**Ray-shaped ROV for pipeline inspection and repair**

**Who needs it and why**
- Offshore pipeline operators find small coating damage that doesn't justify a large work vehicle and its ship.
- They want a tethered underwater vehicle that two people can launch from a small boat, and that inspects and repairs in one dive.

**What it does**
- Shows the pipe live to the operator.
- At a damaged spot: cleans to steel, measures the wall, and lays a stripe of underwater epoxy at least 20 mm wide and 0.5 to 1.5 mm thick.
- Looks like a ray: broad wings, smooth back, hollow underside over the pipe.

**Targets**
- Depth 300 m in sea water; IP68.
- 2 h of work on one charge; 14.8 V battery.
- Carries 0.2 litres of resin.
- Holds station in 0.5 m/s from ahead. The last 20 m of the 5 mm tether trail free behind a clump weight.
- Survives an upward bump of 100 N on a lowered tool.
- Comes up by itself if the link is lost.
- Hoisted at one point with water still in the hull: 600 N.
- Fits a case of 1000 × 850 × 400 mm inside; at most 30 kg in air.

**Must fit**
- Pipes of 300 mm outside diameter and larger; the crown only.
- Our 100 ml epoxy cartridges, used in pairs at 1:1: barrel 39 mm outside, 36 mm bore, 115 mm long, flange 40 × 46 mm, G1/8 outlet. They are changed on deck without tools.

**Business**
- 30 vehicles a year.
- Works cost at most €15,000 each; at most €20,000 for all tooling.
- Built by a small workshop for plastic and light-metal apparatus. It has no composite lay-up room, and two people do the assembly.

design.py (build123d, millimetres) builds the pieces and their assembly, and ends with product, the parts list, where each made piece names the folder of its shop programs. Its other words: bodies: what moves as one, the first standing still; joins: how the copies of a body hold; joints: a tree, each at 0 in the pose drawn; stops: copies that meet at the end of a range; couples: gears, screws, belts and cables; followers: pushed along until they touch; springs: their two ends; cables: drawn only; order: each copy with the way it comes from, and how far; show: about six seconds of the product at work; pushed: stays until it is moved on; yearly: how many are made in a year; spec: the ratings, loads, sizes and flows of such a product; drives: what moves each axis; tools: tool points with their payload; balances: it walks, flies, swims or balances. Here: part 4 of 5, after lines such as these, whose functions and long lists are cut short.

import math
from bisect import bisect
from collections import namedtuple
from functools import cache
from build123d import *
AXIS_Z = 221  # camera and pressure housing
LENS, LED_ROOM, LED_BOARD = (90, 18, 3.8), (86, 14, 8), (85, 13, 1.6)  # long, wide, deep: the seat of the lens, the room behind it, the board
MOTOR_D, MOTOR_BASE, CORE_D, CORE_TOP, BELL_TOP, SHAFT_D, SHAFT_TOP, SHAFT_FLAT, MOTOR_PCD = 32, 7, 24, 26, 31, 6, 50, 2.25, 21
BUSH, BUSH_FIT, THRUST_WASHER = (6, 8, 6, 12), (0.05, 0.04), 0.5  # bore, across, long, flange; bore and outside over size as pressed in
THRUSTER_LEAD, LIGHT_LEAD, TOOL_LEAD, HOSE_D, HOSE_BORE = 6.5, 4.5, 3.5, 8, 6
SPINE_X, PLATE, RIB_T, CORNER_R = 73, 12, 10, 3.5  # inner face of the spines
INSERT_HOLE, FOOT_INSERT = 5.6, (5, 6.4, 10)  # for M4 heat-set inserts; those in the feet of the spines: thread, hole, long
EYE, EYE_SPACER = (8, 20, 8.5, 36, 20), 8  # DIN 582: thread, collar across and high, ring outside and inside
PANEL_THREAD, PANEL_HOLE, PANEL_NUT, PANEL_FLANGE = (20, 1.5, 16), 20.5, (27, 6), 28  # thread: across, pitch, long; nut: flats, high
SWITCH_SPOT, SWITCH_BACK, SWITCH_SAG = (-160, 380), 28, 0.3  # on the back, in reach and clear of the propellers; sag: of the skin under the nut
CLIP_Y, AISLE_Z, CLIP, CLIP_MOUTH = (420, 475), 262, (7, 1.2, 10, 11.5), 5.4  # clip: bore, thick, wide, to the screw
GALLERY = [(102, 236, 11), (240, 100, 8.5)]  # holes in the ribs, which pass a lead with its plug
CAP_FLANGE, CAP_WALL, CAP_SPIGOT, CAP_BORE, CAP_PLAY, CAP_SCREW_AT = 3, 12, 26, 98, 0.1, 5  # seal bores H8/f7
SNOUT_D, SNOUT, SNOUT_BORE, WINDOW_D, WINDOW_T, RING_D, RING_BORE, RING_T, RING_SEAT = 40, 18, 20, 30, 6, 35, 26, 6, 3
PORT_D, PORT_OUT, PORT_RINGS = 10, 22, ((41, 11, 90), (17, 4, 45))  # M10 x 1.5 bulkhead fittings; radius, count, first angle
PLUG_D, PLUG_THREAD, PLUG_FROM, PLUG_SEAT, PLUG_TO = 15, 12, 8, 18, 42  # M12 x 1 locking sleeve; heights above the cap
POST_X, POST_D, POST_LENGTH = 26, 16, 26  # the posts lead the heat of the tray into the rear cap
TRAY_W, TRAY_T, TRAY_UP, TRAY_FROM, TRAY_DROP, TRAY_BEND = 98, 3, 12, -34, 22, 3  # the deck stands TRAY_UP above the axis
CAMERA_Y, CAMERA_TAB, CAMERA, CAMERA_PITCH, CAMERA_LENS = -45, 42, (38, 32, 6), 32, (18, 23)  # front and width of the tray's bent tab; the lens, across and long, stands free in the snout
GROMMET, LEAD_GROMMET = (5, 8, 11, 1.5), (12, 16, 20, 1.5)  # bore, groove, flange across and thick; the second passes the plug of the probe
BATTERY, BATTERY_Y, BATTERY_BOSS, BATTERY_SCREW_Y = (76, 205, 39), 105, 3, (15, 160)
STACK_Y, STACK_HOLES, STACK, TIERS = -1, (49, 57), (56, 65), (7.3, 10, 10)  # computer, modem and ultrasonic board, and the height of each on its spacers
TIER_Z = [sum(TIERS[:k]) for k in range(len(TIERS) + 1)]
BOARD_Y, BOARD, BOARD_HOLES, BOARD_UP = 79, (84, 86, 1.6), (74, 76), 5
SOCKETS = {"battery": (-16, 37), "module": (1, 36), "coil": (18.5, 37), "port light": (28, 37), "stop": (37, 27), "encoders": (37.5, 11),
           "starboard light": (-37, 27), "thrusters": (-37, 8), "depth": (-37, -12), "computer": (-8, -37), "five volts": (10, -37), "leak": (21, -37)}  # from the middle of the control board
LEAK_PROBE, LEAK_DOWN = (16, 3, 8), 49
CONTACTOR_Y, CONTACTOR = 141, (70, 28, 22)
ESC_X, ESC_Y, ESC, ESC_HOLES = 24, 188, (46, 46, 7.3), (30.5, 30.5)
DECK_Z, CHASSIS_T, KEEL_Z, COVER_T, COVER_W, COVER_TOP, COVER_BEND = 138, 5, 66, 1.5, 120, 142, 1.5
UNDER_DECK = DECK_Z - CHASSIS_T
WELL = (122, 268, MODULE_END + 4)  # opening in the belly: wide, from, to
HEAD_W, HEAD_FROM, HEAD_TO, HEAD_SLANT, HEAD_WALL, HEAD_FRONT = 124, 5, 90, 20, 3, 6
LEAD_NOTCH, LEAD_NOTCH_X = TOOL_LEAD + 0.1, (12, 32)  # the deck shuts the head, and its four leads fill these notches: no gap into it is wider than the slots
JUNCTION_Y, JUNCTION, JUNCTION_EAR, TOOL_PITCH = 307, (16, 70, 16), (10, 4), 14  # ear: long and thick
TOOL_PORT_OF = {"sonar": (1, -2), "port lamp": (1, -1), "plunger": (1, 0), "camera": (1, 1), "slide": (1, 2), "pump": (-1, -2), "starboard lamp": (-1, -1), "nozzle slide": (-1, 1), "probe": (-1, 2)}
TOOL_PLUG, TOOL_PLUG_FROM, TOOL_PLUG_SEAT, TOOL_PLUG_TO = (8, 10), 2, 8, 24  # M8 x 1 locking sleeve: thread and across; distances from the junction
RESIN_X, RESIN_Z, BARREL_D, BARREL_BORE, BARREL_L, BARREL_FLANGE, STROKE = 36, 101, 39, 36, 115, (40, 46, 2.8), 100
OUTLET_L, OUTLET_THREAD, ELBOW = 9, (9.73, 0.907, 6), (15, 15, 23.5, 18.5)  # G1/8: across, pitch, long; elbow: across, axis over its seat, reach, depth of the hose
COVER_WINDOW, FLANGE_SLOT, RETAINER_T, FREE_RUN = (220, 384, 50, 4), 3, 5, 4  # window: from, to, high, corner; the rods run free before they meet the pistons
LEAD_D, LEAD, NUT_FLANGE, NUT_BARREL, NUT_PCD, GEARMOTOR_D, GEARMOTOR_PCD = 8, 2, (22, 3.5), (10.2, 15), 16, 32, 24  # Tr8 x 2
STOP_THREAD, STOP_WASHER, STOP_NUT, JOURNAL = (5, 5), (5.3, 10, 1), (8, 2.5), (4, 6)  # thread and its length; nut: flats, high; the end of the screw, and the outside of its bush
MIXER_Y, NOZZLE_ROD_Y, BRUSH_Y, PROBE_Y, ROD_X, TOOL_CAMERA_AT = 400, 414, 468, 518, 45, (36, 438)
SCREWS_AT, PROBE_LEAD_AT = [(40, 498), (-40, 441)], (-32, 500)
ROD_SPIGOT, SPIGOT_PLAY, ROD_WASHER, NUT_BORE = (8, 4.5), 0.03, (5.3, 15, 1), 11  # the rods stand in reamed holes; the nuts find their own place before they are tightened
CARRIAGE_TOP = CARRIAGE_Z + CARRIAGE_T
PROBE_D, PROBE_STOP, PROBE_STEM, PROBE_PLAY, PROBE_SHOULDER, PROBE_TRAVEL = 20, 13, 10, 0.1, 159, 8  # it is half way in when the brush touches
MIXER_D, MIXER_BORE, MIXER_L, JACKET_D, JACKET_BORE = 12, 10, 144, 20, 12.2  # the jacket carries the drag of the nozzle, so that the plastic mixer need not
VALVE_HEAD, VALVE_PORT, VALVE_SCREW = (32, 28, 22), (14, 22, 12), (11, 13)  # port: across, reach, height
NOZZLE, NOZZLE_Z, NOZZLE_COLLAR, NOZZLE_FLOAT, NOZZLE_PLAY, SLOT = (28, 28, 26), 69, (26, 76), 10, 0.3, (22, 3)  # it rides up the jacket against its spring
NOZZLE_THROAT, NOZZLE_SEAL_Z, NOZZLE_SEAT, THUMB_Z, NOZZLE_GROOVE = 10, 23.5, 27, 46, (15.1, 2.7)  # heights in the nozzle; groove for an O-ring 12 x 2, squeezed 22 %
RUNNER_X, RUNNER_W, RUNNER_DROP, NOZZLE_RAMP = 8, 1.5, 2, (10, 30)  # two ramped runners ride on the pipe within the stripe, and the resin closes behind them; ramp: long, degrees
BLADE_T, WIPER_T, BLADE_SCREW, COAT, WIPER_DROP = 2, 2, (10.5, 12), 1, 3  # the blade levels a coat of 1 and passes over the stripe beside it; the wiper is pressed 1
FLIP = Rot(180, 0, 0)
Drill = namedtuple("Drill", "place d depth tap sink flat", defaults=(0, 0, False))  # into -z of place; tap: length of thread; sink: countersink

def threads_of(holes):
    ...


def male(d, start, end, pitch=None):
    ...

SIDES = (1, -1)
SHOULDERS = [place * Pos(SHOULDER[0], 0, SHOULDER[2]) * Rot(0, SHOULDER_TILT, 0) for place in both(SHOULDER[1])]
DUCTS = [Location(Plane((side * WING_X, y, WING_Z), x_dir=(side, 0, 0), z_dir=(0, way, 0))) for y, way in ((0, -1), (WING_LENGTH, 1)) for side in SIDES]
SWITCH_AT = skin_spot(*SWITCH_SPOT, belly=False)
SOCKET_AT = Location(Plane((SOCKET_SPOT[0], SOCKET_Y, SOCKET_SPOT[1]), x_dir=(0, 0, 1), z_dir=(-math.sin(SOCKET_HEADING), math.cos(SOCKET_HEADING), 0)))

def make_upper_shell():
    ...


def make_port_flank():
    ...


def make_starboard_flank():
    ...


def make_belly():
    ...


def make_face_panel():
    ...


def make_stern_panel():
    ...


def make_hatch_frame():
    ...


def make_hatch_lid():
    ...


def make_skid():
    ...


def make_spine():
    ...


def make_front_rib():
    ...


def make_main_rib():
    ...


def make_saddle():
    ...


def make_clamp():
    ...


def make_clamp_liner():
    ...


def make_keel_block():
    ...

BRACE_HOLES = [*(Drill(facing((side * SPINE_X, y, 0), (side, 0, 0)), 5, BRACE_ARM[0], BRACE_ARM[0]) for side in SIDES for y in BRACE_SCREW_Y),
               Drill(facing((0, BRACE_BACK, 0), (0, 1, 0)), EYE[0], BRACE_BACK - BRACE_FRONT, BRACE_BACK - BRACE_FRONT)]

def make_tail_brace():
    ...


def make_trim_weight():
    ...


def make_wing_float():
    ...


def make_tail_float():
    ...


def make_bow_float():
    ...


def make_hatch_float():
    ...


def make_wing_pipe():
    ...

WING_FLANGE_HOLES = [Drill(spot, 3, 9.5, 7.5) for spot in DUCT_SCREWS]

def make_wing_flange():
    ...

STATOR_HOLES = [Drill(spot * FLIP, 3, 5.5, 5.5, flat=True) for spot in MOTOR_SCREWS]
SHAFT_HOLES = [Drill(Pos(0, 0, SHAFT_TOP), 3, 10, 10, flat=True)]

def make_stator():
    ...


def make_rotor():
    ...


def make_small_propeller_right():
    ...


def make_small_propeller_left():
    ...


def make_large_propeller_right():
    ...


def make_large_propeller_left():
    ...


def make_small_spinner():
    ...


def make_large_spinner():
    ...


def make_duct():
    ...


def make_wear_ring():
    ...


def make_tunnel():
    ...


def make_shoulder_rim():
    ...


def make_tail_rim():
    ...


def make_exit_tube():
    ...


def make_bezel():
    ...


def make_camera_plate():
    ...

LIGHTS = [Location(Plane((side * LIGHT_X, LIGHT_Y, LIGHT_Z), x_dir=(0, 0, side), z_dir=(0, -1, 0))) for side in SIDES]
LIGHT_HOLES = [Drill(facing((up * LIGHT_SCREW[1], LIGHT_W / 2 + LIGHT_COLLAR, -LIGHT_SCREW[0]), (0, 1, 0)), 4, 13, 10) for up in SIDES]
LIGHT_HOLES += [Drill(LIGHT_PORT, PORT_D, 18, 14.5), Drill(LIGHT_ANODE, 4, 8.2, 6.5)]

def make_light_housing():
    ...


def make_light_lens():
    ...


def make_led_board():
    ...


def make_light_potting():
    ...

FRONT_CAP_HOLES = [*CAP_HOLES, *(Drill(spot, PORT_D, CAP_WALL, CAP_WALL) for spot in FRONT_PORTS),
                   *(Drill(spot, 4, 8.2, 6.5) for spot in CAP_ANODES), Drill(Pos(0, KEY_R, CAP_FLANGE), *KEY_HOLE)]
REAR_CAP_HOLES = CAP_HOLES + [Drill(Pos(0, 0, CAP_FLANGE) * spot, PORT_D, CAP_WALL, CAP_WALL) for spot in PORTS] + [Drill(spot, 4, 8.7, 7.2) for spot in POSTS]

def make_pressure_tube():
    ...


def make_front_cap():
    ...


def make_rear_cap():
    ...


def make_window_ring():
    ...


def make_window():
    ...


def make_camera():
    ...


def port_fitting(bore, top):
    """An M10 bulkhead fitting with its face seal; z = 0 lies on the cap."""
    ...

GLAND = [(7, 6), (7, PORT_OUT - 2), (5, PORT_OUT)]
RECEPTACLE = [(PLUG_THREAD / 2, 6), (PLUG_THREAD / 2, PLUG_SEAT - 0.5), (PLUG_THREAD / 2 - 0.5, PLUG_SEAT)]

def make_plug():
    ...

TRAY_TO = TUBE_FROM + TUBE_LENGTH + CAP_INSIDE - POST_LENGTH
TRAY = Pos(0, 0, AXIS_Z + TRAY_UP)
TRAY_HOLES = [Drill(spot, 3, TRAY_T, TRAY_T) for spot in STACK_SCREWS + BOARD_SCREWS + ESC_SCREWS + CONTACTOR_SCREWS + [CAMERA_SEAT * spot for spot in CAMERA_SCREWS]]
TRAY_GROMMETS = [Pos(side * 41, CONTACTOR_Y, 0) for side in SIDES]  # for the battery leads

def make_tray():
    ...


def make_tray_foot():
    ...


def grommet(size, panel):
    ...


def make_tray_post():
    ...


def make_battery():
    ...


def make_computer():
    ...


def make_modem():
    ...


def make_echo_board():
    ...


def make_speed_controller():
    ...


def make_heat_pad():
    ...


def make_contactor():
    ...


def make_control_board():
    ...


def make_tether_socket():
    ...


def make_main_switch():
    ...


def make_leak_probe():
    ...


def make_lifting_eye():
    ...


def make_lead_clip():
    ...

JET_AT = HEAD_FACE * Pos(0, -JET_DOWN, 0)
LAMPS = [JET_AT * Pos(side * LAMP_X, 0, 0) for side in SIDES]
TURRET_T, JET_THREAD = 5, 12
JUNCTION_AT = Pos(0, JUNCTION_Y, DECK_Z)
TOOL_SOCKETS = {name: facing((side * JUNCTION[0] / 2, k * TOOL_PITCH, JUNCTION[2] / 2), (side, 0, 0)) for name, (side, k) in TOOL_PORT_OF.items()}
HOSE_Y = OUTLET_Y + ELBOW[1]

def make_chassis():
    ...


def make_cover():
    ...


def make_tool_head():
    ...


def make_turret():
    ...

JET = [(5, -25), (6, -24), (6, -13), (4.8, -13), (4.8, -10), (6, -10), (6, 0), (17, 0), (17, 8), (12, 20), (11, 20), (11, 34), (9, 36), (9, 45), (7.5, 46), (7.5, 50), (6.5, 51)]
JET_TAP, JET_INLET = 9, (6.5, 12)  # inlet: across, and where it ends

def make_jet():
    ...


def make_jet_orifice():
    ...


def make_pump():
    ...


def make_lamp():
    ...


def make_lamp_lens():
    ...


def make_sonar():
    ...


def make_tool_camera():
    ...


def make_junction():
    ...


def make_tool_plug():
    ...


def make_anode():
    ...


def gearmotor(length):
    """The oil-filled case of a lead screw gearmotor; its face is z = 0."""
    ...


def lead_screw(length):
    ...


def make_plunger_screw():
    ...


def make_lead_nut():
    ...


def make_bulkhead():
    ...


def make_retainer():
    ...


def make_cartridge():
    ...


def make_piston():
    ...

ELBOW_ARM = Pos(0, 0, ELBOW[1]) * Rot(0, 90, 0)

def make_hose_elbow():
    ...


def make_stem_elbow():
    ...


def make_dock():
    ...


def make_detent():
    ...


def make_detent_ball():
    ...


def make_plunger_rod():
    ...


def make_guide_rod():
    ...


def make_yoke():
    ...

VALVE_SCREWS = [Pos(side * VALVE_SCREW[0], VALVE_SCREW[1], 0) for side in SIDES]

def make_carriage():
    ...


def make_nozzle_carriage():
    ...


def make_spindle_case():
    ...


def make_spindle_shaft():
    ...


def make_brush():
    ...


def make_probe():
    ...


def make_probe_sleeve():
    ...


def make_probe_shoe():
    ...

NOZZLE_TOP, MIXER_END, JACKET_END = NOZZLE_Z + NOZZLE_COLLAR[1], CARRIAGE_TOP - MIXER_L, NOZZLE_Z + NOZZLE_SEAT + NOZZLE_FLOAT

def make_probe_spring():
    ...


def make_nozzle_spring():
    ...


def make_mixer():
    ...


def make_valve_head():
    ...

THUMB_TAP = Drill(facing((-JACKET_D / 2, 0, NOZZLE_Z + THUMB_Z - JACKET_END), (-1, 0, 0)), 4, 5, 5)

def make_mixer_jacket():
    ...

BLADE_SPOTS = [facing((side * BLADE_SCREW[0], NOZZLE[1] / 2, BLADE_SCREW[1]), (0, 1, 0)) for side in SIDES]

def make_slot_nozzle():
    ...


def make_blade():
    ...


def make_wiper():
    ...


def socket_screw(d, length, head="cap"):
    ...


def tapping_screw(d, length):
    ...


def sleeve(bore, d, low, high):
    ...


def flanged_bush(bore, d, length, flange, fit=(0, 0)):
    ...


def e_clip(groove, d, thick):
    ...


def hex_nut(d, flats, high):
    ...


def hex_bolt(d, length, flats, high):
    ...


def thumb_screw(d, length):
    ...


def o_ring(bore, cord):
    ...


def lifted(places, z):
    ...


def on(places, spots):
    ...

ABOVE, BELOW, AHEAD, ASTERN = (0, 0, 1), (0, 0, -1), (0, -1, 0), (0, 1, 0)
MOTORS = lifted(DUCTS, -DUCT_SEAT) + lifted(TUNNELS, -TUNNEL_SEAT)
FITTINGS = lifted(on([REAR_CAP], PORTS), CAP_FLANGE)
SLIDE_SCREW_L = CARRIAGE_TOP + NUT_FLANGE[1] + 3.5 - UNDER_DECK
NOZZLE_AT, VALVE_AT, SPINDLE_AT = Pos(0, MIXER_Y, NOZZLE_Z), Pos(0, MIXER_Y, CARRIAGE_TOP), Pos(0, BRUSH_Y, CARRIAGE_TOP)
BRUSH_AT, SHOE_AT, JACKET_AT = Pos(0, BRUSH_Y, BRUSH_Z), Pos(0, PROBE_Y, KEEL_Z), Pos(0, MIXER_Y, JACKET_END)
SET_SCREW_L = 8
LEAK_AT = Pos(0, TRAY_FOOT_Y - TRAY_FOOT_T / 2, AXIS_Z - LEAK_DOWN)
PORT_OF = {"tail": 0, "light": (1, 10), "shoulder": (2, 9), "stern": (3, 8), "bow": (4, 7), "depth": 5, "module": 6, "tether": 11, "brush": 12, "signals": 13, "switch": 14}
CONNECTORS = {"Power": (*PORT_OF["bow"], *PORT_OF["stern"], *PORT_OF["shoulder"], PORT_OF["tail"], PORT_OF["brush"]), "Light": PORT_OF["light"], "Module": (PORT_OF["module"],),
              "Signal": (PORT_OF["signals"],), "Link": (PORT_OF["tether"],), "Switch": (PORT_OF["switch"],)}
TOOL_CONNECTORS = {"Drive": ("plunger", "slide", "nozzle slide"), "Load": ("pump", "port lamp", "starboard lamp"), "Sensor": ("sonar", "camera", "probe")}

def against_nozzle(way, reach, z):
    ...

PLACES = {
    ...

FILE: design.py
    "Probe": [Pos(0, PROBE_Y, 0)],
    "Probe shoe": [SHOE_AT],
    "Probe spring": [Pos(0, PROBE_Y, PROBE_SHOULDER)],
    "Probe clip": [Pos(0, PROBE_Y, CARRIAGE_TOP + 0.025) * Rot(0, 0, -90)],
    "Valve head": [VALVE_AT],
    "Valve screw": lifted(on([VALVE_AT], VALVE_SCREWS), VALVE_HEAD[2]),
    "Mixer": [Pos(0, MIXER_Y, MIXER_END)],
    "Mixer jacket": [JACKET_AT],
    "Mixer screw": lifted([JACKET_AT * THUMB_TAP.place], 10 + (MIXER_D - JACKET_D) / 2),
    "Nozzle spring": [Pos(0, MIXER_Y, NOZZLE_TOP)],
    "Slot nozzle": [NOZZLE_AT],
    "Nozzle seal": lifted([NOZZLE_AT], NOZZLE_SEAL_Z),
    "Blade": [against_nozzle((0, 1), NOZZLE[1] / 2, NOZZLE_Z - RUNNER_DROP + COAT)],
    "Blade screw": lifted(on([NOZZLE_AT], BLADE_SPOTS), BLADE_T),
    "Wiper": [against_nozzle((0, -1), NOZZLE[1] / 2, NOZZLE_Z - WIPER_DROP)],
}


# ---------------------------------------------------------------- leads and hoses
def route(d, points, finish="black rubber", ends=("hull", "hull")):
    """A cable along a line of corners, each taken at a radius of a little over three diameters."""
    points = [Vector(p) for p in points]
    ways = [(b - a).normalized() for a, b in zip(points, points[1:])]
    stops = [(points[0], ways[0])]
    for corner, a, b in zip(points[1:], ways, ways[1:]):
        half = math.radians(a.get_angle(b)) / 2
        lead = max(3.3 * d * math.tan(half), d)
        stops += [(corner - a * lead, a), (corner + b * lead, b)]
    stops.append((points[-1], ways[-1]))
    return {"d": d, "finish": finish, "through": [[ends[k >= len(stops) - 2], [round(v, 2) for v in p], [round(v, 3) for v in w]] for k, (p, w) in enumerate(stops)]}


def spot(place, x=0.0, y=0.0, z=0.0):
    return (place * Pos(x, y, z)).position


def from_port(k, y, start=-CAP_WALL):
    """A wire from the inner end of port k, as far as y."""
    end = spot(FITTINGS[k], z=start)
    return [end, (end.X, y, end.Z)]


def from_plug(k, y):
    return from_port(k, y, PLUG_TO)


def to_motor(k, reach):
    return [spot(MOTORS[k], -reach, 0, MOTOR_BASE / 2 + 0.5), spot(MOTORS[k], -MOTOR_D / 2, 0, MOTOR_BASE / 2 + 0.5)]


TURN_Y, AISLE_X = 326, SPINE_X - CLIP[0] / 2 - CLIP[1]


def hull_leads():
    (gx, gz, _), (wx, wz, _) = GALLERY
    for i, s in enumerate(SIDES):
        yield route(THRUSTER_LEAD, [*from_plug(PORT_OF["bow"][i], TURN_Y), (s * 135, TURN_Y, 185), (s * wx, TURN_Y, wz), (s * wx, 110, wz), *to_motor(i, 75)])
        yield route(THRUSTER_LEAD, [*from_plug(PORT_OF["stern"][i], TURN_Y), (s * 130, TURN_Y + 6, 206), (s * 222, TURN_Y + 16, 135), *to_motor(2 + i, 71)])
        yield route(THRUSTER_LEAD, [*from_plug(PORT_OF["shoulder"][i], TURN_Y), (s * gx, TURN_Y, gz - 4), (s * gx, 180, gz - 4), *to_motor(4 + i, 94)])
        yield route(LIGHT_LEAD, [*from_plug(PORT_OF["light"][i], TURN_Y - 8), (s * gx, TURN_Y - 8, gz + 10), (s * gx, 240, gz + 5), (s * gx, 25, gz + 5), spot(LIGHTS[i], z=-75), spot(LIGHTS[i], z=-LED_ROOM[2])])
    yield route(THRUSTER_LEAD, [*from_plug(PORT_OF["tail"], TURN_Y - 9), (-AISLE_X, 350, AISLE_Z), (-AISLE_X, 532, AISLE_Z), *to_motor(6, 92)])
    yield route(THRUSTER_LEAD, [*from_plug(PORT_OF["brush"], TURN_Y - 9), (AISLE_X, 350, AISLE_Z), (AISLE_X, 562, AISLE_Z), (16, 562, AISLE_Z), (16, 505, AISLE_Z + 3), (0, BRUSH_Y, AISLE_Z + 6), spot(SPINDLE_AT, z=8)], ends=("hull", "carriage"))
    yield route(LIGHT_LEAD, [*from_plug(PORT_OF["tether"], TURN_Y - 14), (-60, 345, AISLE_Z - 6), (-60, 500, AISLE_Z - 10), (-62, 530, 232), (-95, 530, 226),
                             spot(SOCKET_AT, z=-PANEL_THREAD[2] - 20), spot(SOCKET_AT, z=-PANEL_THREAD[2])], "yellow rubber")
    yield route(LIGHT_LEAD, [*from_plug(PORT_OF["switch"], TURN_Y + 16), (-100, TURN_Y + 18, 216), spot(SWITCH_AT, z=-SWITCH_BACK - 20), spot(SWITCH_AT, z=-SWITCH_BACK)], "yellow rubber")
    for port, d, x, y in (("module", THRUSTER_LEAD, -3, TURN_Y + 8), ("signals", LIGHT_LEAD, 3, TURN_Y - 8)):
        yield route(d, [*from_plug(PORT_OF[port], y), (x, y, DECK_Z + JUNCTION[2])])


def module_leads():
    low, deck, notch = UNDER_DECK - 7, DECK_Z + 2.5, UNDER_DECK - LEAD_NOTCH / 2
    (bx, by), (nx, ny), (cx, cy), (px, py) = *SCREWS_AT, TOOL_CAMERA_AT, PROBE_LEAD_AT

    def outboard(name, x):
        end = spot(JUNCTION_AT * TOOL_SOCKETS[name], z=TOOL_PLUG_TO)
        return [end, Vector(math.copysign(x, end.X), end.Y, end.Z)]

    def to_head(name, lane, dive, x):
        """Forward on the deck, down through its window, and into the head by a notch."""
        s = TOOL_PORT_OF[name][0]
        return [*outboard(name, lane), (s * lane, WELL[1] - 12, deck), (s * lane, dive + 28, deck), (s * x, dive, deck), (s * x, dive - 20, notch), (s * x, HEAD_TO - 16, notch)]

    def to_slides(name, lane):
        """Down through the notch of the deck, and aft past the dock."""
        end, turn = outboard(name, lane)
        return [end, turn, (turn.X, turn.Y + 8, low), (turn.X, HOSE_Y + lane - 26, low)]

    (inner, outer), sonar = LEAD_NOTCH_X, KEEL_Z + HEAD_WALL + 18
    yield route(TOOL_LEAD, [*to_head("sonar", 47.5, 142, inner), (inner, HEAD_TO - 18, sonar)])
    yield route(TOOL_LEAD, [*to_head("pump", 47.5, 142, inner), (-4, HEAD_TO - 26, 124), spot(JET_AT, z=-HEAD_FRONT - 36)])
    for s, name, lamp in zip(SIDES, ("port lamp", "starboard lamp"), LAMPS):
        yield route(TOOL_LEAD, [*to_head(name, 52, 132, outer), spot(lamp, -s * 5, 0, -36), spot(lamp, z=-16)])
    (end, turn), under, rim = outboard("plunger", 44), low - 3.2, GEARMOTOR_D / 2 * math.sqrt(0.5)
    yield route(TOOL_LEAD, [end, turn, (turn.X, turn.Y, under), (under - RESIN_Z, turn.Y, under), (rim, turn.Y, RESIN_Z + rim)])
    yield route(TOOL_LEAD, [*to_slides("slide", 44), (20.5, MIXER_Y + 12, low), (20.5, cy + 8, low), (bx - 15, BRUSH_Y + 4, low), (bx - 8, by - 14, low)])
    yield route(TOOL_LEAD, [*to_slides("camera", 48), (cx - 3, cy - 30, low), (cx - 3, cy - 12.6, low)])
    yield route(TOOL_LEAD, [*to_slides("nozzle slide", 48), (nx + 7, ny - 33, low), (nx + 7, ny - 14.4, low)])
    yield route(TOOL_LEAD, [*to_slides("probe", 44), (-21, MIXER_Y + 12, low), (-21, BRUSH_Y + 4, low), (px, py, low - 6), (px, py, AISLE_Z + 4), (0, PROBE_Y, AISLE_Z + 4), (0, PROBE_Y, CARRIAGE_TOP + 8)], ends=("hull", "probe"))
    for s, elbow, colour in zip(SIDES, PLACES["Hose elbow"], ("#e8e2c8 plastic", "#b5762a plastic")):
        start, port = spot(elbow * ELBOW_ARM, z=ELBOW[2] - ELBOW[3]), CARRIAGE_TOP + VALVE_PORT[2]
        yield route(HOSE_D, [start, (s * 62, HOSE_Y, start.Z), (s * 62, MIXER_Y, port), (s * HOSE_D, MIXER_Y, port)], colour, ("hull", "nozzle carriage"))


def housing_wires():
    deck, back = AXIS_Z + TRAY_UP, TRAY_TO + 13
    esc_rear, relay_front = ESC_Y + ESC[1] / 2, CONTACTOR_Y - CONTACTOR[1] / 2

    def plugged(name, high, aside=0.0):
        """Over a socket of the control board at a height above the deck, then down into it."""
        x, y = SOCKETS[name]
        return [(x + aside, BOARD_Y + y, deck + high), (x + aside, BOARD_Y + y, deck + BOARD_UP + BOARD[2] + 4)]

    edge, top, esc_front = deck + ESC[2] - 1, deck + ESC[2], ESC_Y - ESC[1] / 2
    for i, s in enumerate(SIDES):
        for port, x, turn in ((PORT_OF["bow"][i], 14, back), (PORT_OF["stern"][i], 39, back), (PORT_OF["shoulder"][i], 31, back + 5), (PORT_OF[("brush", "tail")[i]], 6, back + 5)):
            riser = [(s * x, back - 4, AXIS_Z - 9)] * (spot(FITTINGS[port]).Z < AXIS_Z - POST_X)
            yield route(2.5, [*from_port(port, turn), *riser, (s * x, back - 4 - 9 * (turn > back), edge), (s * x, esc_rear, edge)], "blue plastic")
        yield route(1.5, [*from_port(PORT_OF["light"][i], back + 4), (s * 32, 200, deck + 24), (s * 32, relay_front + 8, deck + 24), *plugged(("port light", "starboard light")[i], 23)], "white plastic")
        end = [(CONTACTOR[0] / 2 - 10, 144, deck + 17)] if s > 0 else [(-ESC_X - 6, ESC_Y, deck + 20), (-ESC_X - 6, ESC_Y, top)]
        yield route(3.5, [(s * BATTERY[0] / 2, 112, deck - 27), (s * 45, 119, deck - 27), (s * 44, CONTACTOR_Y, deck - 27), spot(TRAY * TRAY_GROMMETS[i], z=-9), spot(TRAY * TRAY_GROMMETS[i], z=16), *end], "red plastic" if s > 0 else "black plastic")
        yield route(3.5, [(s * 16, CONTACTOR_Y + CONTACTOR[1] / 2, edge), (s * 16, esc_front, edge)], "red plastic")
        yield route(1.5, [(s * ESC_X, esc_front + 4, top), (s * ESC_X, esc_front + 4, deck + 26), (-29 + s, 110, deck + 27), *plugged("thrusters", 22, s * 0.8)], "white plastic")
    yield route(3.5, [(x, ESC_Y + 6, z) for x, z in ((-16, top), (-16, top + 13), (16, top + 13), (16, top))], "black plastic")
    for port, socket, x, aside, d, high in (("module", "module", 2, 0, 2.5, 30), ("signals", "encoders", 8, 0, 1.5, 26), ("switch", "stop", -4, 0, 1.5, 26), ("switch", "stop", -7, 1.5, 1.5, 25)):
        turn = back - 3 * (port == "module")
        yield route(d, [*from_port(PORT_OF[port], turn), (x, turn, deck + 30), (x, relay_front + 4, deck + 30), *plugged(socket, high, aside)], "grey plastic")
    yield route(1.5, [*from_port(PORT_OF["depth"], back + 8), (-11, back + 8, AXIS_Z - 22), (-11, back + 8, deck + 14), (-42, 200, deck + 14), (-44, 160, deck + 16), (-44, 90, deck + 17), *plugged("depth", 20)], "grey plastic")
    for socket, aside, colour in (("battery", 2.5, "red plastic"), ("coil", 0, "grey plastic")):
        yield route(2, [(SOCKETS[socket][0] + aside, relay_front, deck + 20), *plugged(socket, 20, aside)], colour)
    yield route(2, [(-18, esc_front + 4, top), (-18, esc_front + 4, deck + 25), *plugged("battery", 26, -2.5)], "black plastic")
    yield route(1.5, [*from_port(PORT_OF["tether"], back), (-36, 205, deck + 24), (-35, 40, deck + 26), (-36, 12, deck + 20), (-STACK[0] / 2, 0, deck + TIER_Z[2] - 1)], "yellow plastic")
    yield route(1.5, [*from_port(PORT_OF["signals"], back + 4), (28, back - 8, deck + 22), (38, 205, deck + 22), (38, 125, deck + 21), (29, 60, deck + 29), (36, 14, deck + 26), (STACK[0] / 2, 4, deck + TIER_Z[3] - 1)], "grey plastic")
    for port, d, x, turn, colour in (("tether", 2.5, -8, back - 4, "red plastic"), ("switch", 1.5, -14, back + 4, "grey plastic")):
        yield route(d, [*from_port(PORT_OF[port], turn), (x, turn, deck - 36), (x, BATTERY_Y + BATTERY[1] / 2, deck - 36)], colour)
    yield route(1.5, [spot(LEAK_AT, 0, -1.5, LEAK_PROBE[2] / 2), spot(LEAK_AT, 0, -3, 14), (33, TRAY_FROM - 4, deck - 18), (33, TRAY_FROM - 4, deck + 10), (33, 36, deck + 19), *plugged("leak", 22)], "green plastic")
    for socket, aside, tier, colour in (("five volts", -1.2, 1, "red plastic"), ("five volts", 1.2, 1, "black plastic"), ("computer", 0, 3, "grey plastic")):
        yield route(1.5, [*plugged(socket, 26 if tier > 1 else 20, aside)[::-1], *[(SOCKETS[socket][0] + aside, STACK_Y + STACK[1] / 2 + 0.8, deck + 20)] * (tier == 1),
                          (SOCKETS[socket][0] + aside, STACK_Y + STACK[1] / 2, deck + TIER_Z[tier] - 1)], colour)
    yield route(1, [(0, CAMERA_Y, deck + 2), (0, CAMERA_Y + 4, deck + 2), (0, TRAY_FROM - 3, deck + TIER_Z[1] - 1), (0, STACK_Y - STACK[1] / 2, deck + TIER_Z[1] - 1)], "white plastic")


# ---------------------------------------------------------------- order of assembly
def copies(name, *numbers):
    return [f"{name}-{k}" for k in numbers or range(1, len(PLACES[name]) + 1)]


def put(names, way, travel):
    return [{"put": [names] if isinstance(names, str) else names, "from": [round(v, 5) for v in way], "travel": travel}]


def axis_of(place):
    return Plane(place).z_dir


def fit(name, *numbers, travel=30, way=1):
    """Copies that come in along their own axes; those that share a direction share a step."""
    steps = {}
    for k in numbers or range(1, len(PLACES[name]) + 1):
        steps.setdefault(tuple(round(v, 5) for v in axis_of(PLACES[name][k - 1]) * way), []).append(f"{name}-{k}")
    return [step for direction, names in steps.items() for step in put(names, direction, travel)]


def nth(k, each):
    return range(each * (k - 1) + 1, each * k + 1)


def group(name, first, *steps):
    return [{"group": name, "steps": [{"put": [first]}, *(step for some in steps for step in some)]}]


THRUSTERS = ["port bow", "starboard bow", "port stern", "starboard stern", "port shoulder", "starboard shoulder", "tail"]
PROPELLERS = ["Small propeller right-1", "Small propeller left-1", "Small propeller left-2", "Small propeller right-2", "Large propeller right-1", "Large propeller left-1", "Large propeller right-2"]
SPINNER_NAMES = copies("Small spinner") + copies("Large spinner")


def thruster_steps(k):
    name, out = THRUSTERS[k - 1], axis_of(MOTORS[k - 1])
    motor = group(f"{name} motor", f"Stator-{k}", fit("Motor bush", *nth(k, 2), travel=12), fit("Rotor", k, travel=35), fit("Thrust washer", k, travel=8, way=-1), put(f"Rotor clip-{k}", -Plane(MOTORS[k - 1]).x_dir, 22))
    return motor + group(f"{name} thruster", f"Duct-{k}" if k <= 4 else f"Tunnel-{k - 4}", fit("Wear ring", k) if k <= 4 else [], put(f"@{name} motor", out, 70), fit("Stator screw", *nth(k, 3), travel=15),
                         put(PROPELLERS[k - 1], out, 40), put(SPINNER_NAMES[k - 1], out, 20), fit("Spinner screw", k))


def side_steps(k, side):
    way = (side, 0, 0)
    return group(f"side {k}", f"Spine-{k}", *(fit(name, *nth(k, 2), travel=15) for name in ("Foot insert", "Hatch insert", "Weight insert")), put([f"Front rib-{k}", f"Main rib-{k}"], way, 20), fit("Rib screw", *nth(k, 4)),
                 put(f"@light {k}", way, 20), fit("Light screw", *nth(k, 2)), fit("Trim weight", k, travel=10), fit("Weight screw", *nth(k, 2)),
                 fit("Lead clip", *nth(k, 2), travel=10), fit("Clip screw", *nth(k, 2)),
                 put(f"Wing pipe-{k}", AHEAD, 150), fit("Wing flange", k, k + 2, travel=15), put([f"Keel block-{k}", f"Keel block-{k + 2}"], BELOW, 30))


ORDER = [
    *(step for k in range(1, 8) for step in thruster_steps(k)),
    *(step for k in (1, 2) for step in group(f"light {k}", f"Light housing-{k}", fit("LED board", k, travel=12), fit("Light penetrator", k, travel=15),
                                             [{"put": [f"Light potting-{k}"], "in_place": "poured"}], fit("Light lens", k, travel=8), fit("Anode", k + 4), fit("Anode screw", k + 4))),
    *(step for k in (1, 2) for step in group(f"saddle {k}", f"Saddle-{k}", fit("Clamp insert", *nth(k, 2), travel=12))),
    *(step for k in (1, 2) for step in group(f"clamp {k}", f"Clamp-{k}", put(f"Clamp liner-{k}", BELOW, 70))),
    *group("brace", "Tail brace-1", fit("Eye bolt", travel=45)),
    *group("upper shell", "Upper shell-1", fit("Main switch", travel=35), fit("Socket nut", 1, travel=30)),
    *group("stern", "Stern panel-1", fit("Tether socket", travel=20), fit("Socket nut", 2, travel=20)),
    *side_steps(1, 1), *side_steps(2, -1),
    *group("front end", "Front cap-1", fit("Window seal", travel=15), fit("Window", travel=15), fit("Window ring", travel=8), fit("Cap seal", 1, 2, way=-1),
           *(fit(name, travel=15) for name in ("Relief valve", "Vent")), fit("Anode", 3, 4), fit("Anode screw", 3, 4)),
    *group("tray", "Tray-1", fit("Tray grommet", travel=10), put("Tray foot-1", BELOW, 10), fit("Tray foot screw"), put("Leak probe-1", AHEAD, 10), fit("Camera", travel=10), fit("Camera screw"), fit("Heat pad"),
           fit("Computer"), fit("Modem"), fit("Echo board"), fit("Stack screw", travel=35), fit("Board spacer"), fit("Control board"), fit("Board screw"),
           fit("Contactor"), fit("Contactor screw"), fit("Speed controller"), fit("Controller screw")),
    *group("rear end", "Rear cap-1", fit("Cap seal", 3, 4, way=-1), *(fit(f"{kind} socket", travel=15) for kind in CONNECTORS), fit("Depth sensor", travel=15), fit("Tray post", travel=25),
           put("@tray", AHEAD, 20), fit("Post screw", travel=40), put("Battery-1", BELOW, 40), fit("Battery screw")),
    # The rear end is wired and tried on the bench before it goes into the tube
    *group("housing", "Pressure tube-1", put("@rear end", ASTERN, 335), put("@front end", AHEAD, 30), fit("Cap screw", travel=12)),
    *group("face", "Face panel-1", put("Bezel-1", ASTERN, 30), fit("Camera plate", travel=25)),
    *group("belly", "Belly-1", *(put(f"Exit tube-{k}", -axis_of(SHOULDERS[k - 1]), 110) for k in (1, 2))),
    *group("hatch", "Hatch frame-1", fit("Hatch lid", travel=10), put(copies("Hatch float"), BELOW, 40)),
    *group("head", "Tool head-1", fit("Screw bush", travel=10), fit("Lamp"), fit("Lamp lens"), put("Sonar-1", ABOVE, 70), put("Pump-1", ABOVE, 45), fit("Turret", travel=10), fit("Jet"), fit("Jet orifice", travel=10)),
    *group("plunger", "Yoke-1", fit("Lead nut", 3, travel=15), fit("Nut screw", 5, 6), fit("Plunger rod", travel=10), fit("Yoke screw")),
    *group("resin unit", "Bulkhead-1", put(copies("Detent") + copies("Detent ball"), BELOW, 16), put(["Plunger gearmotor-1", "Plunger screw-1"], ASTERN, 160), fit("Gearmotor screw"),
           fit("Retainer spacer", travel=10), fit("Retainer", travel=145), fit("Retainer screw"), put("@plunger", AHEAD, 150), fit("Stop washer", travel=15), fit("Stop nut", travel=15)),
    *(step for k in (1, 2) for step in group(f"cartridge {k}", f"Cartridge-{k}", fit("Piston", k, travel=20), fit("Stem elbow", k, travel=10), fit("Stem seal", k, travel=8))),
    *group("nozzle", "Slot nozzle-1", fit("Nozzle seal", travel=65), fit("Blade", travel=5), fit("Blade screw"), fit("Wiper", travel=5)),
    *group("tool module", "Chassis-1", fit("Lead grommet", travel=10), put("@head", BELOW, 20), fit("Deck screw", 1, 2, 3, 4), [{"put": ["@resin unit"], "path": [[0, 8, 0], [0, 0, -70]]}], fit("Deck screw", 5, 6),
           put("Dock-1", BELOW, 10), fit("Dock screw"), fit("Hose elbow", travel=10),
           put(copies("Slide gearmotor") + copies("Slide screw"), BELOW, 115), fit("Sunk screw"), put("Tool camera-1", BELOW, 10), fit("Tool camera screw"), fit("Junction"), fit("Junction screw"), fit("Anode", 1, 2), fit("Anode screw", 1, 2),
           fit("Guide rod", travel=10), fit("Rod washer", 1, 2, 3, 4, travel=5), fit("Rod screw", 1, 2, 3, 4), put(["Carriage-1", "Nozzle carriage-1"], ABOVE, 50), fit("Rod washer", 5, 6, 7, 8, travel=5), fit("Rod screw", 5, 6, 7, 8),
           fit("Lead nut", 1, 2, travel=25), fit("Nut screw", 1, 2, 3, 4), put(["Spindle case-1", "Spindle shaft-1"], ABOVE, 160), fit("Spindle screw"), put("Brush-1", BELOW, 20), fit("Set screw", 1, travel=12),
           put(["Probe sleeve-1", "Mixer jacket-1"], BELOW, 170), fit("Set screw", 3, 4, travel=12), put("Probe spring-1", BELOW, 110), put("Probe-1", BELOW, 160), put("Probe clip-1", ASTERN, 12),
           put("Probe shoe-1", BELOW, 20), fit("Set screw", 2, travel=12), fit("Valve head", travel=15), fit("Valve screw", travel=35), put("Nozzle spring-1", BELOW, 135), put("Mixer-1", BELOW, 170), put("@nozzle", BELOW, 80),
           fit("Mixer screw", travel=12), *(fit(f"{kind} plug", travel=10) for kind in TOOL_CONNECTORS), put("Cover-1", BELOW, 80), fit("Cover screw", travel=12)),
    {"put": ["@side 1"]}, *put(["@saddle 1", "@saddle 2", "@brace", "@tail thruster"], (-1, 0, 0), 20), *fit("Saddle screw", 1, 2, 3, 4), *fit("Brace screw", 1, 2), *fit("Tunnel screw", 9, 10),
    *put("@side 2", (-1, 0, 0), 30), *fit("Saddle screw", 5, 6, 7, 8), *fit("Brace screw", 3, 4), *fit("Tunnel screw", 11, 12),
    *(step for k in (1, 2) for step in put(f"@{THRUSTERS[k + 3]} thruster", axis_of(SHOULDERS[k - 1]), 130) + fit("Tunnel screw", *nth(k, 4))),
    {"put": copies("Wing float"), "path": [[0, 4, 0], [0, 0, 160]]}, *put(copies("Bow float") + copies("Tail float"), ABOVE, 160),
    *put("@face", AHEAD, 120), *put("@stern", ASTERN, 120), *fit("Eye spacer", travel=20), *fit("Lifting eye", travel=12),
    *put("@upper shell", ABOVE, 60), *put("Port flank-1", (1, 0, 0), 120), *put("Starboard flank-1", (-1, 0, 0), 120),
    # All leads are laid from below, before the belly goes on
    *(step for k in range(1, 5) for step in put(f"@{THRUSTERS[k - 1]} thruster", axis_of(DUCTS[k - 1]), 75) + fit("Duct screw", *nth(k, 4), travel=65)),
    *put("@belly", BELOW, 120), *fit("Belly screw", travel=20), *put(copies("Skid"), BELOW, 20), *fit("Skid screw", travel=22), *fit("Shoulder rim"), *fit("Tail rim"),
    *put("@tool module", BELOW, 200), *fit("Module bolt", travel=20),
    # The housing goes in, and comes out for service, through the hatch, with the tool module in place
    {"put": ["@housing"], "path": [[0, 105, 0], [0, 0, 160]]}, *put(["@clamp 1", "@clamp 2"], ABOVE, 90), *fit("Clamp bolt", travel=55),
    *put([copy for kind in CONNECTORS for copy in copies(f"{kind} plug")], ASTERN, 14), *put("@hatch", ABOVE, 35), *fit("Hatch screw"),
    *(step for k, side in enumerate(SIDES, 1) for step in put(f"@cartridge {k}", (side, 0, 0), 50)),
]

if __name__ == "__main__":
    def placed(name, piece):
        return [place * piece for place in PLACES[name]]

    assembly = Compound(children=[
        *placed("Upper shell", make_upper_shell()),  # Upper shell
        *placed("Port flank", make_port_flank()),  # Port flank
        *placed("Starboard flank", make_starboard_flank()),  # Starboard flank
        *placed("Belly", make_belly()),  # Belly
        *placed("Face panel", make_face_panel()),  # Face panel
        *placed("Stern panel", make_stern_panel()),  # Stern panel
        *placed("Hatch frame", make_hatch_frame()),  # Hatch frame
        *placed("Hatch lid", make_hatch_lid()),  # Hatch lid
        *placed("Hatch screw", socket_screw(3, 10)),  # Hatch screw
        *placed("Skid", make_skid()),  # Skid
        *placed("Skid screw", tapping_screw(3.5, 19)),  # Skid screw
        *placed("Belly screw", tapping_screw(3.5, 16)),  # Belly screw
        *placed("Bezel", make_bezel()),  # Bezel
        *placed("Camera plate", make_camera_plate()),  # Camera plate
        *placed("Light housing", make_light_housing()),  # Light housing
        *placed("LED board", make_led_board()),  # LED board
        *placed("Light lens", make_light_lens()),  # Light lens
        *placed("Light potting", make_light_potting()),  # Light potting
        *placed("Light penetrator", port_fitting(LIGHT_LEAD, GLAND)),  # Light penetrator
        *placed("Light screw", socket_screw(4, 20)),  # Light screw
        *placed("Spine", make_spine()),  # Spine
        *placed("Front rib", make_front_rib()),  # Front rib
        *placed("Main rib", make_main_rib()),  # Main rib
        *placed("Rib screw", tapping_screw(3.5, 25)),  # Rib screw
        *placed("Saddle", make_saddle()),  # Saddle
        *placed("Saddle screw", tapping_screw(3.5, 25)),  # Saddle screw
        *placed("Hatch insert", sleeve(3, 4, -6, 0)),  # Hatch insert
        *placed("Clamp insert", sleeve(4, INSERT_HOLE, -8, 0)),  # Clamp insert
        *placed("Foot insert", sleeve(*FOOT_INSERT[:2], -FOOT_INSERT[2], 0)),  # Foot insert
        *placed("Lead clip", make_lead_clip()),  # Lead clip
        *placed("Clip screw", tapping_screw(3.5, 13)),  # Clip screw
        *placed("Clamp", make_clamp()),  # Clamp
        *placed("Clamp liner", make_clamp_liner()),  # Clamp liner
        *placed("Clamp bolt", socket_screw(4, 50)),  # Clamp bolt
        *placed("Tail brace", make_tail_brace()),  # Tail brace
        *placed("Brace screw", socket_screw(5, 25, "button")),  # Brace screw
        *placed("Tether socket", make_tether_socket()),  # Tether socket
        *placed("Main switch", make_main_switch()),  # Main switch
        *placed("Socket nut", hex_nut(PANEL_THREAD[0], *PANEL_NUT)),  # Socket nut
        *placed("Eye bolt", hex_bolt(EYE[0], 40, 13, 5.3)),  # Eye bolt
        *placed("Eye spacer", sleeve(EYE[0] + 0.4, EYE[1], 0, EYE_SPACER)),  # Eye spacer
        *placed("Lifting eye", make_lifting_eye()),  # Lifting eye
        *placed("Trim weight", make_trim_weight()),  # Trim weight
        *placed("Weight insert", sleeve(4, INSERT_HOLE, -8, 0)),  # Weight insert
        *placed("Weight screw", socket_screw(4, 12)),  # Weight screw
        *placed("Wing float", make_wing_float()),  # Wing float
        *placed("Bow float", make_bow_float()),  # Bow float
        *placed("Tail float", make_tail_float()),  # Tail float
        *placed("Hatch float", make_hatch_float()),  # Hatch float
        *placed("Wing pipe", make_wing_pipe()),  # Wing pipe
        *placed("Wing flange", make_wing_flange()),  # Wing flange
        *placed("Keel block", make_keel_block()),  # Keel block
        *placed("Duct", make_duct()),  # Duct
        *placed("Duct screw", socket_screw(3, 60)),  # Duct screw
        *placed("Wear ring", make_wear_ring()),  # Wear ring
        *placed("Tunnel", make_tunnel()),  # Tunnel
        *placed("Tunnel screw", tapping_screw(3.5, 22)),  # Tunnel screw
        *placed("Shoulder rim", make_shoulder_rim()),  # Shoulder rim
        *placed("Tail rim", make_tail_rim()),  # Tail rim
        *placed("Exit tube", make_exit_tube()),  # Exit tube
        *placed("Stator", make_stator()),  # Stator
        *placed("Motor bush", flanged_bush(*BUSH, BUSH_FIT)),  # Motor bush
        *placed("Rotor", make_rotor()),  # Rotor
        *placed("Thrust washer", sleeve(SHAFT_D, BUSH[3], 0, THRUST_WASHER)),  # Thrust washer
        *placed("Rotor clip", e_clip(5, 11, 0.7)),  # Rotor clip
        *placed("Stator screw", socket_screw(3, 10)),  # Stator screw
        *placed("Small propeller right", make_small_propeller_right()),  # Small propeller right
        *placed("Small propeller left", make_small_propeller_left()),  # Small propeller left
        *placed("Large propeller right", make_large_propeller_right()),  # Large propeller right
        *placed("Large propeller left", make_large_propeller_left()),  # Large propeller left
        *placed("Small spinner", make_small_spinner()),  # Small spinner
        *placed("Large spinner", make_large_spinner()),  # Large spinner
        *placed("Spinner screw", socket_screw(3, 20, "button")),  # Spinner screw
        *placed("Pressure tube", make_pressure_tube()),  # Pressure tube
        *placed("Front cap", make_front_cap()),  # Front cap
        *placed("Rear cap", make_rear_cap()),  # Rear cap
        *placed("Cap seal", o_ring(106, 3)),  # Cap seal
        *placed("Cap screw", socket_screw(3, 10, "button")),  # Cap screw
        *placed("Window seal", o_ring(WINDOW_D, 2)),  # Window seal
        *placed("Window", make_window()),  # Window
        *placed("Window ring", make_window_ring()),  # Window ring
        *placed("Camera", make_camera()),  # Camera
        *placed("Camera screw", socket_screw(3, 10)),  # Camera screw
        *placed("Power socket", port_fitting(0, RECEPTACLE)),  # Power socket
        *placed("Light socket", port_fitting(0, RECEPTACLE)),  # Light socket
        *placed("Module socket", port_fitting(0, RECEPTACLE)),  # Module socket
        *placed("Signal socket", port_fitting(0, RECEPTACLE)),  # Signal socket
        *placed("Link socket", port_fitting(0, RECEPTACLE)),  # Link socket
        *placed("Switch socket", port_fitting(0, RECEPTACLE)),  # Switch socket
        *placed("Power plug", make_plug()),  # Power plug
        *placed("Light plug", make_plug()),  # Light plug
        *placed("Module plug", make_plug()),  # Module plug
        *placed("Signal plug", make_plug()),  # Signal plug
        *placed("Link plug", make_plug()),  # Link plug
        *placed("Switch plug", make_plug()),  # Switch plug
        *placed("Relief valve", port_fitting(0, [(7, 6), (7, 12), (6, 13)])),  # Relief valve
        *placed("Vent", port_fitting(0, [(5, 8), (7.5, 8), (7.5, 13)])),  # Vent
        *placed("Depth sensor", port_fitting(0, [(6, 6), (5, 10)])),  # Depth sensor
        *placed("Tray post", make_tray_post()),  # Tray post
        *placed("Post screw", socket_screw(4, 35)),  # Post screw
        *placed("Tray", make_tray()),  # Tray
        *placed("Tray foot", make_tray_foot()),  # Tray foot
        *placed("Leak probe", make_leak_probe()),  # Leak probe
        *placed("Tray foot screw", tapping_screw(2.9, 9.5)),  # Tray foot screw
        *placed("Tray grommet", grommet(GROMMET, TRAY_T)),  # Tray grommet
        *placed("Battery", make_battery()),  # Battery
        *placed("Battery screw", socket_screw(3, 8, "button")),  # Battery screw
        *placed("Computer", make_computer()),  # Computer
        *placed("Modem", make_modem()),  # Modem
        *placed("Echo board", make_echo_board()),  # Echo board
        *placed("Stack screw", socket_screw(3, 30)),  # Stack screw
        *placed("Board spacer", sleeve(3.2, 6, 0, BOARD_UP)),  # Board spacer
        *placed("Control board", make_control_board()),  # Control board
        *placed("Board screw", socket_screw(3, 10)),  # Board screw
        *placed("Contactor", make_contactor()),  # Contactor
        *placed("Contactor screw", socket_screw(3, 6)),  # Contactor screw
        *placed("Heat pad", make_heat_pad()),  # Heat pad
        *placed("Speed controller", make_speed_controller()),  # Speed controller
        *placed("Controller screw", socket_screw(3, 10)),  # Controller screw
        *placed("Chassis", make_chassis()),  # Chassis
        *placed("Lead grommet", grommet(LEAD_GROMMET, CHASSIS_T)),  # Lead grommet
        *placed("Module bolt", socket_screw(5, 16)),  # Module bolt
        *placed("Cover", make_cover()),  # Cover
        *placed("Cover screw", socket_screw(3, 8, "button")),  # Cover screw
        *placed("Tool head", make_tool_head()),  # Tool head
        *placed("Deck screw", tapping_screw(3.5, 16)),  # Deck screw
        *placed("Turret", make_turret()),  # Turret
        *placed("Jet", make_jet()),  # Jet
        *placed("Jet orifice", make_jet_orifice()),  # Jet orifice
        *placed("Pump", make_pump()),  # Pump
        *placed("Lamp", make_lamp()),  # Lamp
        *placed("Lamp lens", make_lamp_lens()),  # Lamp lens
        *placed("Sonar", make_sonar()),  # Sonar
        *placed("Tool camera", make_tool_camera()),  # Tool camera
        *placed("Tool camera screw", socket_screw(3, 10, "button")),  # Tool camera screw
        *placed("Junction", make_junction()),  # Junction
        *placed("Junction screw", socket_screw(4, 8, "button")),  # Junction screw
        *placed("Drive plug", make_tool_plug()),  # Drive plug
        *placed("Load plug", make_tool_plug()),  # Load plug
        *placed("Sensor plug", make_tool_plug()),  # Sensor plug
        *placed("Anode", make_anode()),  # Anode
        *placed("Anode screw", socket_screw(4, 8, "button")),  # Anode screw
        *placed("Slide gearmotor", gearmotor(62)),  # Slide gearmotor
        *placed("Slide screw", lead_screw(SLIDE_SCREW_L)),  # Slide screw
        *placed("Sunk screw", socket_screw(3, 10, "sunk")),  # Sunk screw
        *placed("Plunger gearmotor", gearmotor(72)),  # Plunger gearmotor
        *placed("Plunger screw", make_plunger_screw()),  # Plunger screw
        *placed("Stop washer", sleeve(*STOP_WASHER[:2], 0, STOP_WASHER[2])),  # Stop washer
        *placed("Stop nut", hex_nut(STOP_THREAD[0], *STOP_NUT)),  # Stop nut
        *placed("Gearmotor screw", socket_screw(3, 16)),  # Gearmotor screw
        *placed("Lead nut", make_lead_nut()),  # Lead nut
        *placed("Nut screw", socket_screw(3, 12)),  # Nut screw
        *placed("Screw bush", flanged_bush(*JOURNAL, 5.5, 10, (0.2, 0))),  # Screw bush
        *placed("Bulkhead", make_bulkhead()),  # Bulkhead

        *placed("Detent", make_detent()),  # Detent
        *placed("Detent ball", make_detent_ball()),  # Detent ball
        *placed("Cartridge", make_cartridge()),  # Cartridge
        *placed("Piston", make_piston()),  # Piston
        *placed("Stem elbow", make_stem_elbow()),  # Stem elbow
        *placed("Stem seal", o_ring(7.5, 1.5)),  # Stem seal
        *placed("Dock", make_dock()),  # Dock
        *placed("Dock screw", socket_screw(5, 16, "button")),  # Dock screw
        *placed("Hose elbow", make_hose_elbow()),  # Hose elbow
        *placed("Retainer", make_retainer()),  # Retainer
        *placed("Retainer spacer", sleeve(3.2, 6, 0, FLANGE_SLOT)),  # Retainer spacer
        *placed("Retainer screw", socket_screw(3, 16)),  # Retainer screw
        *placed("Yoke", make_yoke()),  # Yoke
        *placed("Plunger rod", make_plunger_rod()),  # Plunger rod
        *placed("Guide rod", make_guide_rod()),  # Guide rod
        *placed("Rod washer", sleeve(*ROD_WASHER[:2], 0, ROD_WASHER[2])),  # Rod washer
        *placed("Rod screw", socket_screw(5, 12)),  # Rod screw
        *placed("Yoke screw", socket_screw(5, 20)),  # Yoke screw
        *placed("Carriage", make_carriage()),  # Carriage
        *placed("Nozzle carriage", make_nozzle_carriage()),  # Nozzle carriage
        *placed("Spindle case", make_spindle_case()),  # Spindle case
        *placed("Spindle shaft", make_spindle_shaft()),  # Spindle shaft
        *placed("Spindle screw", socket_screw(3, 12)),  # Spindle screw
        *placed("Brush", make_brush()),  # Brush
        *placed("Set screw", socket_screw(4, SET_SCREW_L, "set")),  # Set screw
        *placed("Probe sleeve", make_probe_sleeve()),  # Probe sleeve
        *placed("Probe", make_probe()),  # Probe
        *placed("Probe shoe", make_probe_shoe()),  # Probe shoe
        *placed("Probe spring", make_probe_spring()),  # Probe spring
        *placed("Probe clip", e_clip(8, 16, 1)),  # Probe clip
        *placed("Valve head", make_valve_head()),  # Valve head
        *placed("Valve screw", socket_screw(3, 30)),  # Valve screw
        *placed("Mixer", make_mixer()),  # Mixer
        *placed("Mixer jacket", make_mixer_jacket()),  # Mixer jacket
        *placed("Mixer screw", thumb_screw(4, 10)),  # Mixer screw
        *placed("Nozzle spring", make_nozzle_spring()),  # Nozzle spring
        *placed("Slot nozzle", make_slot_nozzle()),  # Slot nozzle
        *placed("Nozzle seal", o_ring(MIXER_D, 2)),  # Nozzle seal
        *placed("Blade", make_blade()),  # Blade
        *placed("Blade screw", tapping_screw(2.9, 9.5)),  # Blade screw
        *placed("Wiper", make_wiper()),  # Wiper
    ])

BLACK, SILVER, GUNMETAL, ANODISED = "#232325 paint", "#b6b8ba paint", "#808285 paint", "black anodised aluminium"
FRAME, FLOAT, PROPELLER = "#d8d6cf plastic", "#e3b93a plastic", "#26272a plastic"
ALUMINIUM, STAINLESS, ACETAL = "aluminium 6061-T6", "stainless steel 316", "acetal (POM)"
SLIDE_DRIVE = "oil-filled geared motor 30:1 with 3.3 V encoder and lead screw Tr8 x 2, 14.8 V 12 W, 210 rpm 0.35 N m"
PLUNGER_DRIVE = "oil-filled geared motor 100:1 with 3.3 V encoder, thrust bearing and lead screw Tr8 x 2 with an M5 end, 14.8 V 12 W, 60 rpm 1.1 N m"
BRUSH_DRIVE = "oil-filled brushless spindle motor 450 KV with ball bearings and lip seal, 14.8 V 18 A, 6000 rpm 0.36 N m"
NUT_THREAD = [{"male": False, "d": LEAD_D, "pitch": LEAD, "from": [0, 0, NUT_FLANGE[1]], "to": [0, 0, NUT_FLANGE[1] - NUT_BARREL[1]]}]
PLUG_THREADS = [{**male(PLUG_THREAD, PLUG_FROM, PLUG_SEAT, 1)[0], "male": False}]
PANEL_THREADS = male(PANEL_THREAD[0], 0, -PANEL_THREAD[2], PANEL_THREAD[1])
ELBOW_THREADS = male(OUTLET_THREAD[0], 0, -OUTLET_THREAD[2], OUTLET_THREAD[1])
CARTRIDGE = "resin cartridge 100 ml, filled, with eared flange, lipped piston and G1/8 outlet"
DETENT_UNIT = "ball plunger M5 x 12, slot, stainless, 6 to 12 N"
CONTACTS = {"Power": "coding A, 3 pins 20 A", "Light": "coding B, 4 pins 4 A", "Module": "coding C, 12 pins 1.5 A", "Signal": "coding D, 17 pins 1.5 A", "Link": "coding E, 2 pins 6 A and 2 data pins", "Switch": "coding F, 4 pins 4 A"}
TOOL_CONTACTS = {"Drive": "6 pins 2 A", "Load": "3 pins 4 A", "Sensor": "8 pins 1.5 A, each sensor on pins of its own"}
TOOL_PLUG_THREADS = [{**male(TOOL_PLUG[0], TOOL_PLUG_FROM, TOOL_PLUG_SEAT, 1)[0], "male": False}]
JUNCTION_THREADS = [{**TOOL_PLUG_THREADS[0], "male": True, "from": list(spot(place, z=TOOL_PLUG_FROM)), "to": list(spot(place, z=TOOL_PLUG_SEAT))} for place in TOOL_SOCKETS.values()]
JET_THREADS = male(JET_THREAD, JET[0][1], JET[2][1], 1) + threads_of([Drill(Pos(0, 0, JET[-1][1]), 6, JET_TAP, JET_TAP)])


def made(material, finish, holes=()):
    return {"material": material, "finish": finish, **({"threads": threads_of(holes)} if holes else {})}


def screw(name, finish="stainless steel"):
    return {"bought": name, "material": STAINLESS, "finish": finish}


def unit(name, material, finish, grams, threads=None):
    return {"bought": name, "material": material, "finish": finish, "grams": grams, **({"threads": threads} if threads else {})}


def bush(size, grams):
    return unit(f"flanged plain bush {size}, for use under water", "filled PPS with solid lubricant", "dark grey plastic", grams)


def insert(m=4, hole=INSERT_HOLE, long=8, grams=0.9):
    return unit(f"knurled heat-set insert M{m} x {long} for a {hole} hole, stainless", STAINLESS, "stainless steel", grams, threads_of([Drill(Location(), m, long, long)]))


def fitting(name, finish):
    return unit(name, "aluminium", finish, 12, male(PORT_D, 0, -CAP_WALL))


def socket(name, finish):
    return unit(name, "aluminium", finish, 12, male(PORT_D, 0, -CAP_WALL) + male(PLUG_THREAD, PLUG_FROM, PLUG_SEAT, 1))


def pairs(a, b, how):
    """Joins each copy of one piece to its copy, or its share of the copies, of another."""
    many, few = copies(a), copies(b)
    return [[name, few[k * len(few) // len(many)], how] for k, name in enumerate(many)]


def hinge(name, place, carrier="hull"):
    return {"name": name, "type": "hinge", "on": carrier, "moves": name, "at": list(place.position), "axis": list(axis_of(place))}


PIECES = {
    "Upper shell": made("ASA", BLACK),
    "Port flank": made("ASA", SILVER),
    "Starboard flank": made("ASA", SILVER),
    "Belly": made("ASA", SILVER),
    "Face panel": made("ASA", GUNMETAL),
    "Stern panel": made("ASA", "#3a3b3e paint"),
    "Hatch frame": made("ABS", "black plastic"),
    "Hatch lid": made("ASA", "#97999b paint"),
    "Hatch screw": screw("ISO4762 M3x10", "blackened steel"),
    "Skid": made("HDPE", "black plastic"),
    "Skid screw": screw("TAPPING 3.5x19"),
    "Belly screw": screw("TAPPING 3.5x16"),
    "Bezel": made("resin", SILVER),
    "Camera plate": made("acrylic", "#5d5f62 plastic"),
    "Light housing": made(ALUMINIUM, ANODISED, LIGHT_HOLES),
    "LED board": made("FR4", "white plastic"),
    "Light lens": made("acrylic", "#f6f8fa plastic"),
    "Light potting": unit("clear two-part potting compound, 60 Shore A", "polyurethane rubber", "clear", 9),
    "Light penetrator": fitting("cable penetrator M10 for 4.5 mm, with seal", "#b3261e paint"),
    "Light screw": screw("ISO4762 M4x20"),
    "Spine": made("ABS", FRAME),
    "Front rib": made("ABS", FRAME),
    "Main rib": made("ABS", FRAME),
    "Rib screw": screw("TAPPING 3.5x25"),
    "Saddle": made("ABS", FRAME),
    "Saddle screw": screw("TAPPING 3.5x25"),
    "Hatch insert": {"bought": "INSERT M3x6"},
    "Clamp insert": insert(),
    "Foot insert": insert(*FOOT_INSERT, 1.2),
    "Lead clip": {**unit("open snap-in nylon cable clip for 6 to 7 mm, 10 wide, M4, black", "PA6", "black plastic", 0.7), "flexible": True},
    "Clip screw": screw("TAPPING 3.5x13"),
    "Clamp": made("ABS", FRAME),
    "Clamp liner": unit("self-adhesive rubber strip 12 x 2", "rubber EPDM", "black rubber", 4),
    "Clamp bolt": screw("ISO4762 M4x50"),
    "Tail brace": made(ACETAL, "white plastic", BRACE_HOLES),
    "Brace screw": screw("ISO7380 M5x25"),
    "Tether socket": unit("wet-mate socket for data and charging, 4 pins 6 A, M20 x 1.5, its back moulded on its lead", "brass", "black rubber", 60, PANEL_THREADS),
    "Main switch": unit("submersible magnetic rotary switch OFF-SAFE-RUN, 2 poles 1 A, M20 x 1.5, potted on its lead", ACETAL, "red plastic", 22, PANEL_THREADS),
    "Socket nut": unit("lock nut M20 x 1.5, 27 across flats, glass-filled nylon", "PA6", "black plastic", 3, [{**male(PANEL_THREAD[0], 0, PANEL_NUT[1], PANEL_THREAD[1])[0], "male": False}]),
    "Eye bolt": screw("ISO4017 M8x40"),  # screwed tight through the tapped brace beforehand, it stands as a stud for the eye
    "Eye spacer": unit("spacer sleeve 8.4 x 20 x 8, stainless", STAINLESS, "stainless steel", 16),
    "Lifting eye": unit("lifting eye nut DIN 582 M8, 140 kg, stainless", STAINLESS, "stainless steel", 45, threads_of([Drill(FLIP, EYE[0], EYE[2], EYE[2])])),
    "Trim weight": made(STAINLESS, "stainless steel"),
    "Weight insert": insert(),
    "Weight screw": screw("ISO4762 M4x12"),
    "Wing float": made("foam", FLOAT),
    "Bow float": made("foam", FLOAT),
    "Tail float": made("foam", FLOAT),
    "Hatch float": made("foam", FLOAT),
    "Wing pipe": made("PVC", "#232426 plastic"),
    "Wing flange": made("PVC", "#232426 plastic", WING_FLANGE_HOLES),
    "Keel block": made("ABS", FRAME),
    "Duct": made("resin", "#2b2c2e plastic"),
    "Duct screw": screw("ISO4762 M3x60", "blackened steel"),
    "Wear ring": made(ALUMINIUM, "aluminium"),
    "Tunnel": made("ASA", "black plastic"),
    "Tunnel screw": screw("TAPPING 3.5x22"),
    "Shoulder rim": made("ASA", "black plastic"),
    "Tail rim": made("ASA", "black plastic"),
    "Exit tube": made("ASA", "black plastic"),
    "Stator": unit("potted stator of a flooded brushless motor 2418, 350 KV, 14.8 V 12 A", "laminated steel and copper in epoxy", "black plastic", 70, threads_of(STATOR_HOLES)),
    "Motor bush": bush("6 x 8 x 6, flange 12", 0.3),
    "Rotor": unit("coated magnet rotor of a flooded brushless motor 2418, with 6 mm shaft", STAINLESS, "blackened steel", 62, threads_of(SHAFT_HOLES)),
    "Thrust washer": unit("shim ring 6 x 12 x 0.5, stainless, DIN 988", STAINLESS, "stainless steel", 0.3),
    "Rotor clip": screw("DIN6799 5"),
    "Stator screw": screw("ISO4762 M3x10"),
    "Small propeller right": made("resin", PROPELLER),
    "Small propeller left": made("resin", PROPELLER),
    "Large propeller right": made("resin", "#4a4c50 plastic"),
    "Large propeller left": made("resin", "#4a4c50 plastic"),
    "Small spinner": made(ALUMINIUM, "aluminium"),
    "Large spinner": made(ALUMINIUM, "aluminium"),
    "Spinner screw": screw("ISO7380 M3x20"),
    "Pressure tube": made(ALUMINIUM, ANODISED),
    "Front cap": made(ALUMINIUM, ANODISED, FRONT_CAP_HOLES),
    "Rear cap": made(ALUMINIUM, ANODISED, REAR_CAP_HOLES),
    "Cap seal": {"bought": "ORING 106x3", "material": "rubber NBR"},
    "Cap screw": screw("ISO7380 M3x10"),
    "Window seal": {"bought": "ORING 30x2", "material": "rubber NBR"},
    "Window": unit("optical window 30 x 6, toughened", "glass", "clear", 11),
    "Window ring": made(ALUMINIUM, "aluminium"),
    "Camera": unit("low-light camera module with lens, 5 V 1 W", "plastic", "#3f6f6c plastic", 20),
    "Camera screw": screw("ISO4762 M3x10"),
    **{f"{kind} socket": socket(f"keyed bulkhead socket M10 with seal, {pins}, for an M12 x 1 plug", "#b3261e paint" if kind == "Power" else "black paint") for kind, pins in CONTACTS.items()},
    **{f"{kind} plug": unit(f"keyed plug M12 x 1 with seal and hexagon sleeve, {pins}, moulded on its lead", "polyurethane", "black rubber", 9, PLUG_THREADS) for kind, pins in CONTACTS.items()},
    "Relief valve": fitting("pressure relief valve M10, opens outward at 0.7 bar, with seal", "#b3261e paint"),
    "Vent": fitting("vacuum test port M10 with plug and seal", "black paint"),
    "Depth sensor": fitting("depth sensor M10, 100 bar, 3.3 V, with seal", "#2458a6 paint"),
    "Tray post": made(ALUMINIUM, "aluminium"),
    "Post screw": screw("ISO4762 M4x35"),
    "Tray": made("aluminium 5052-H32", "aluminium", TRAY_HOLES),
    "Tray foot": made("ASA", "black plastic"),
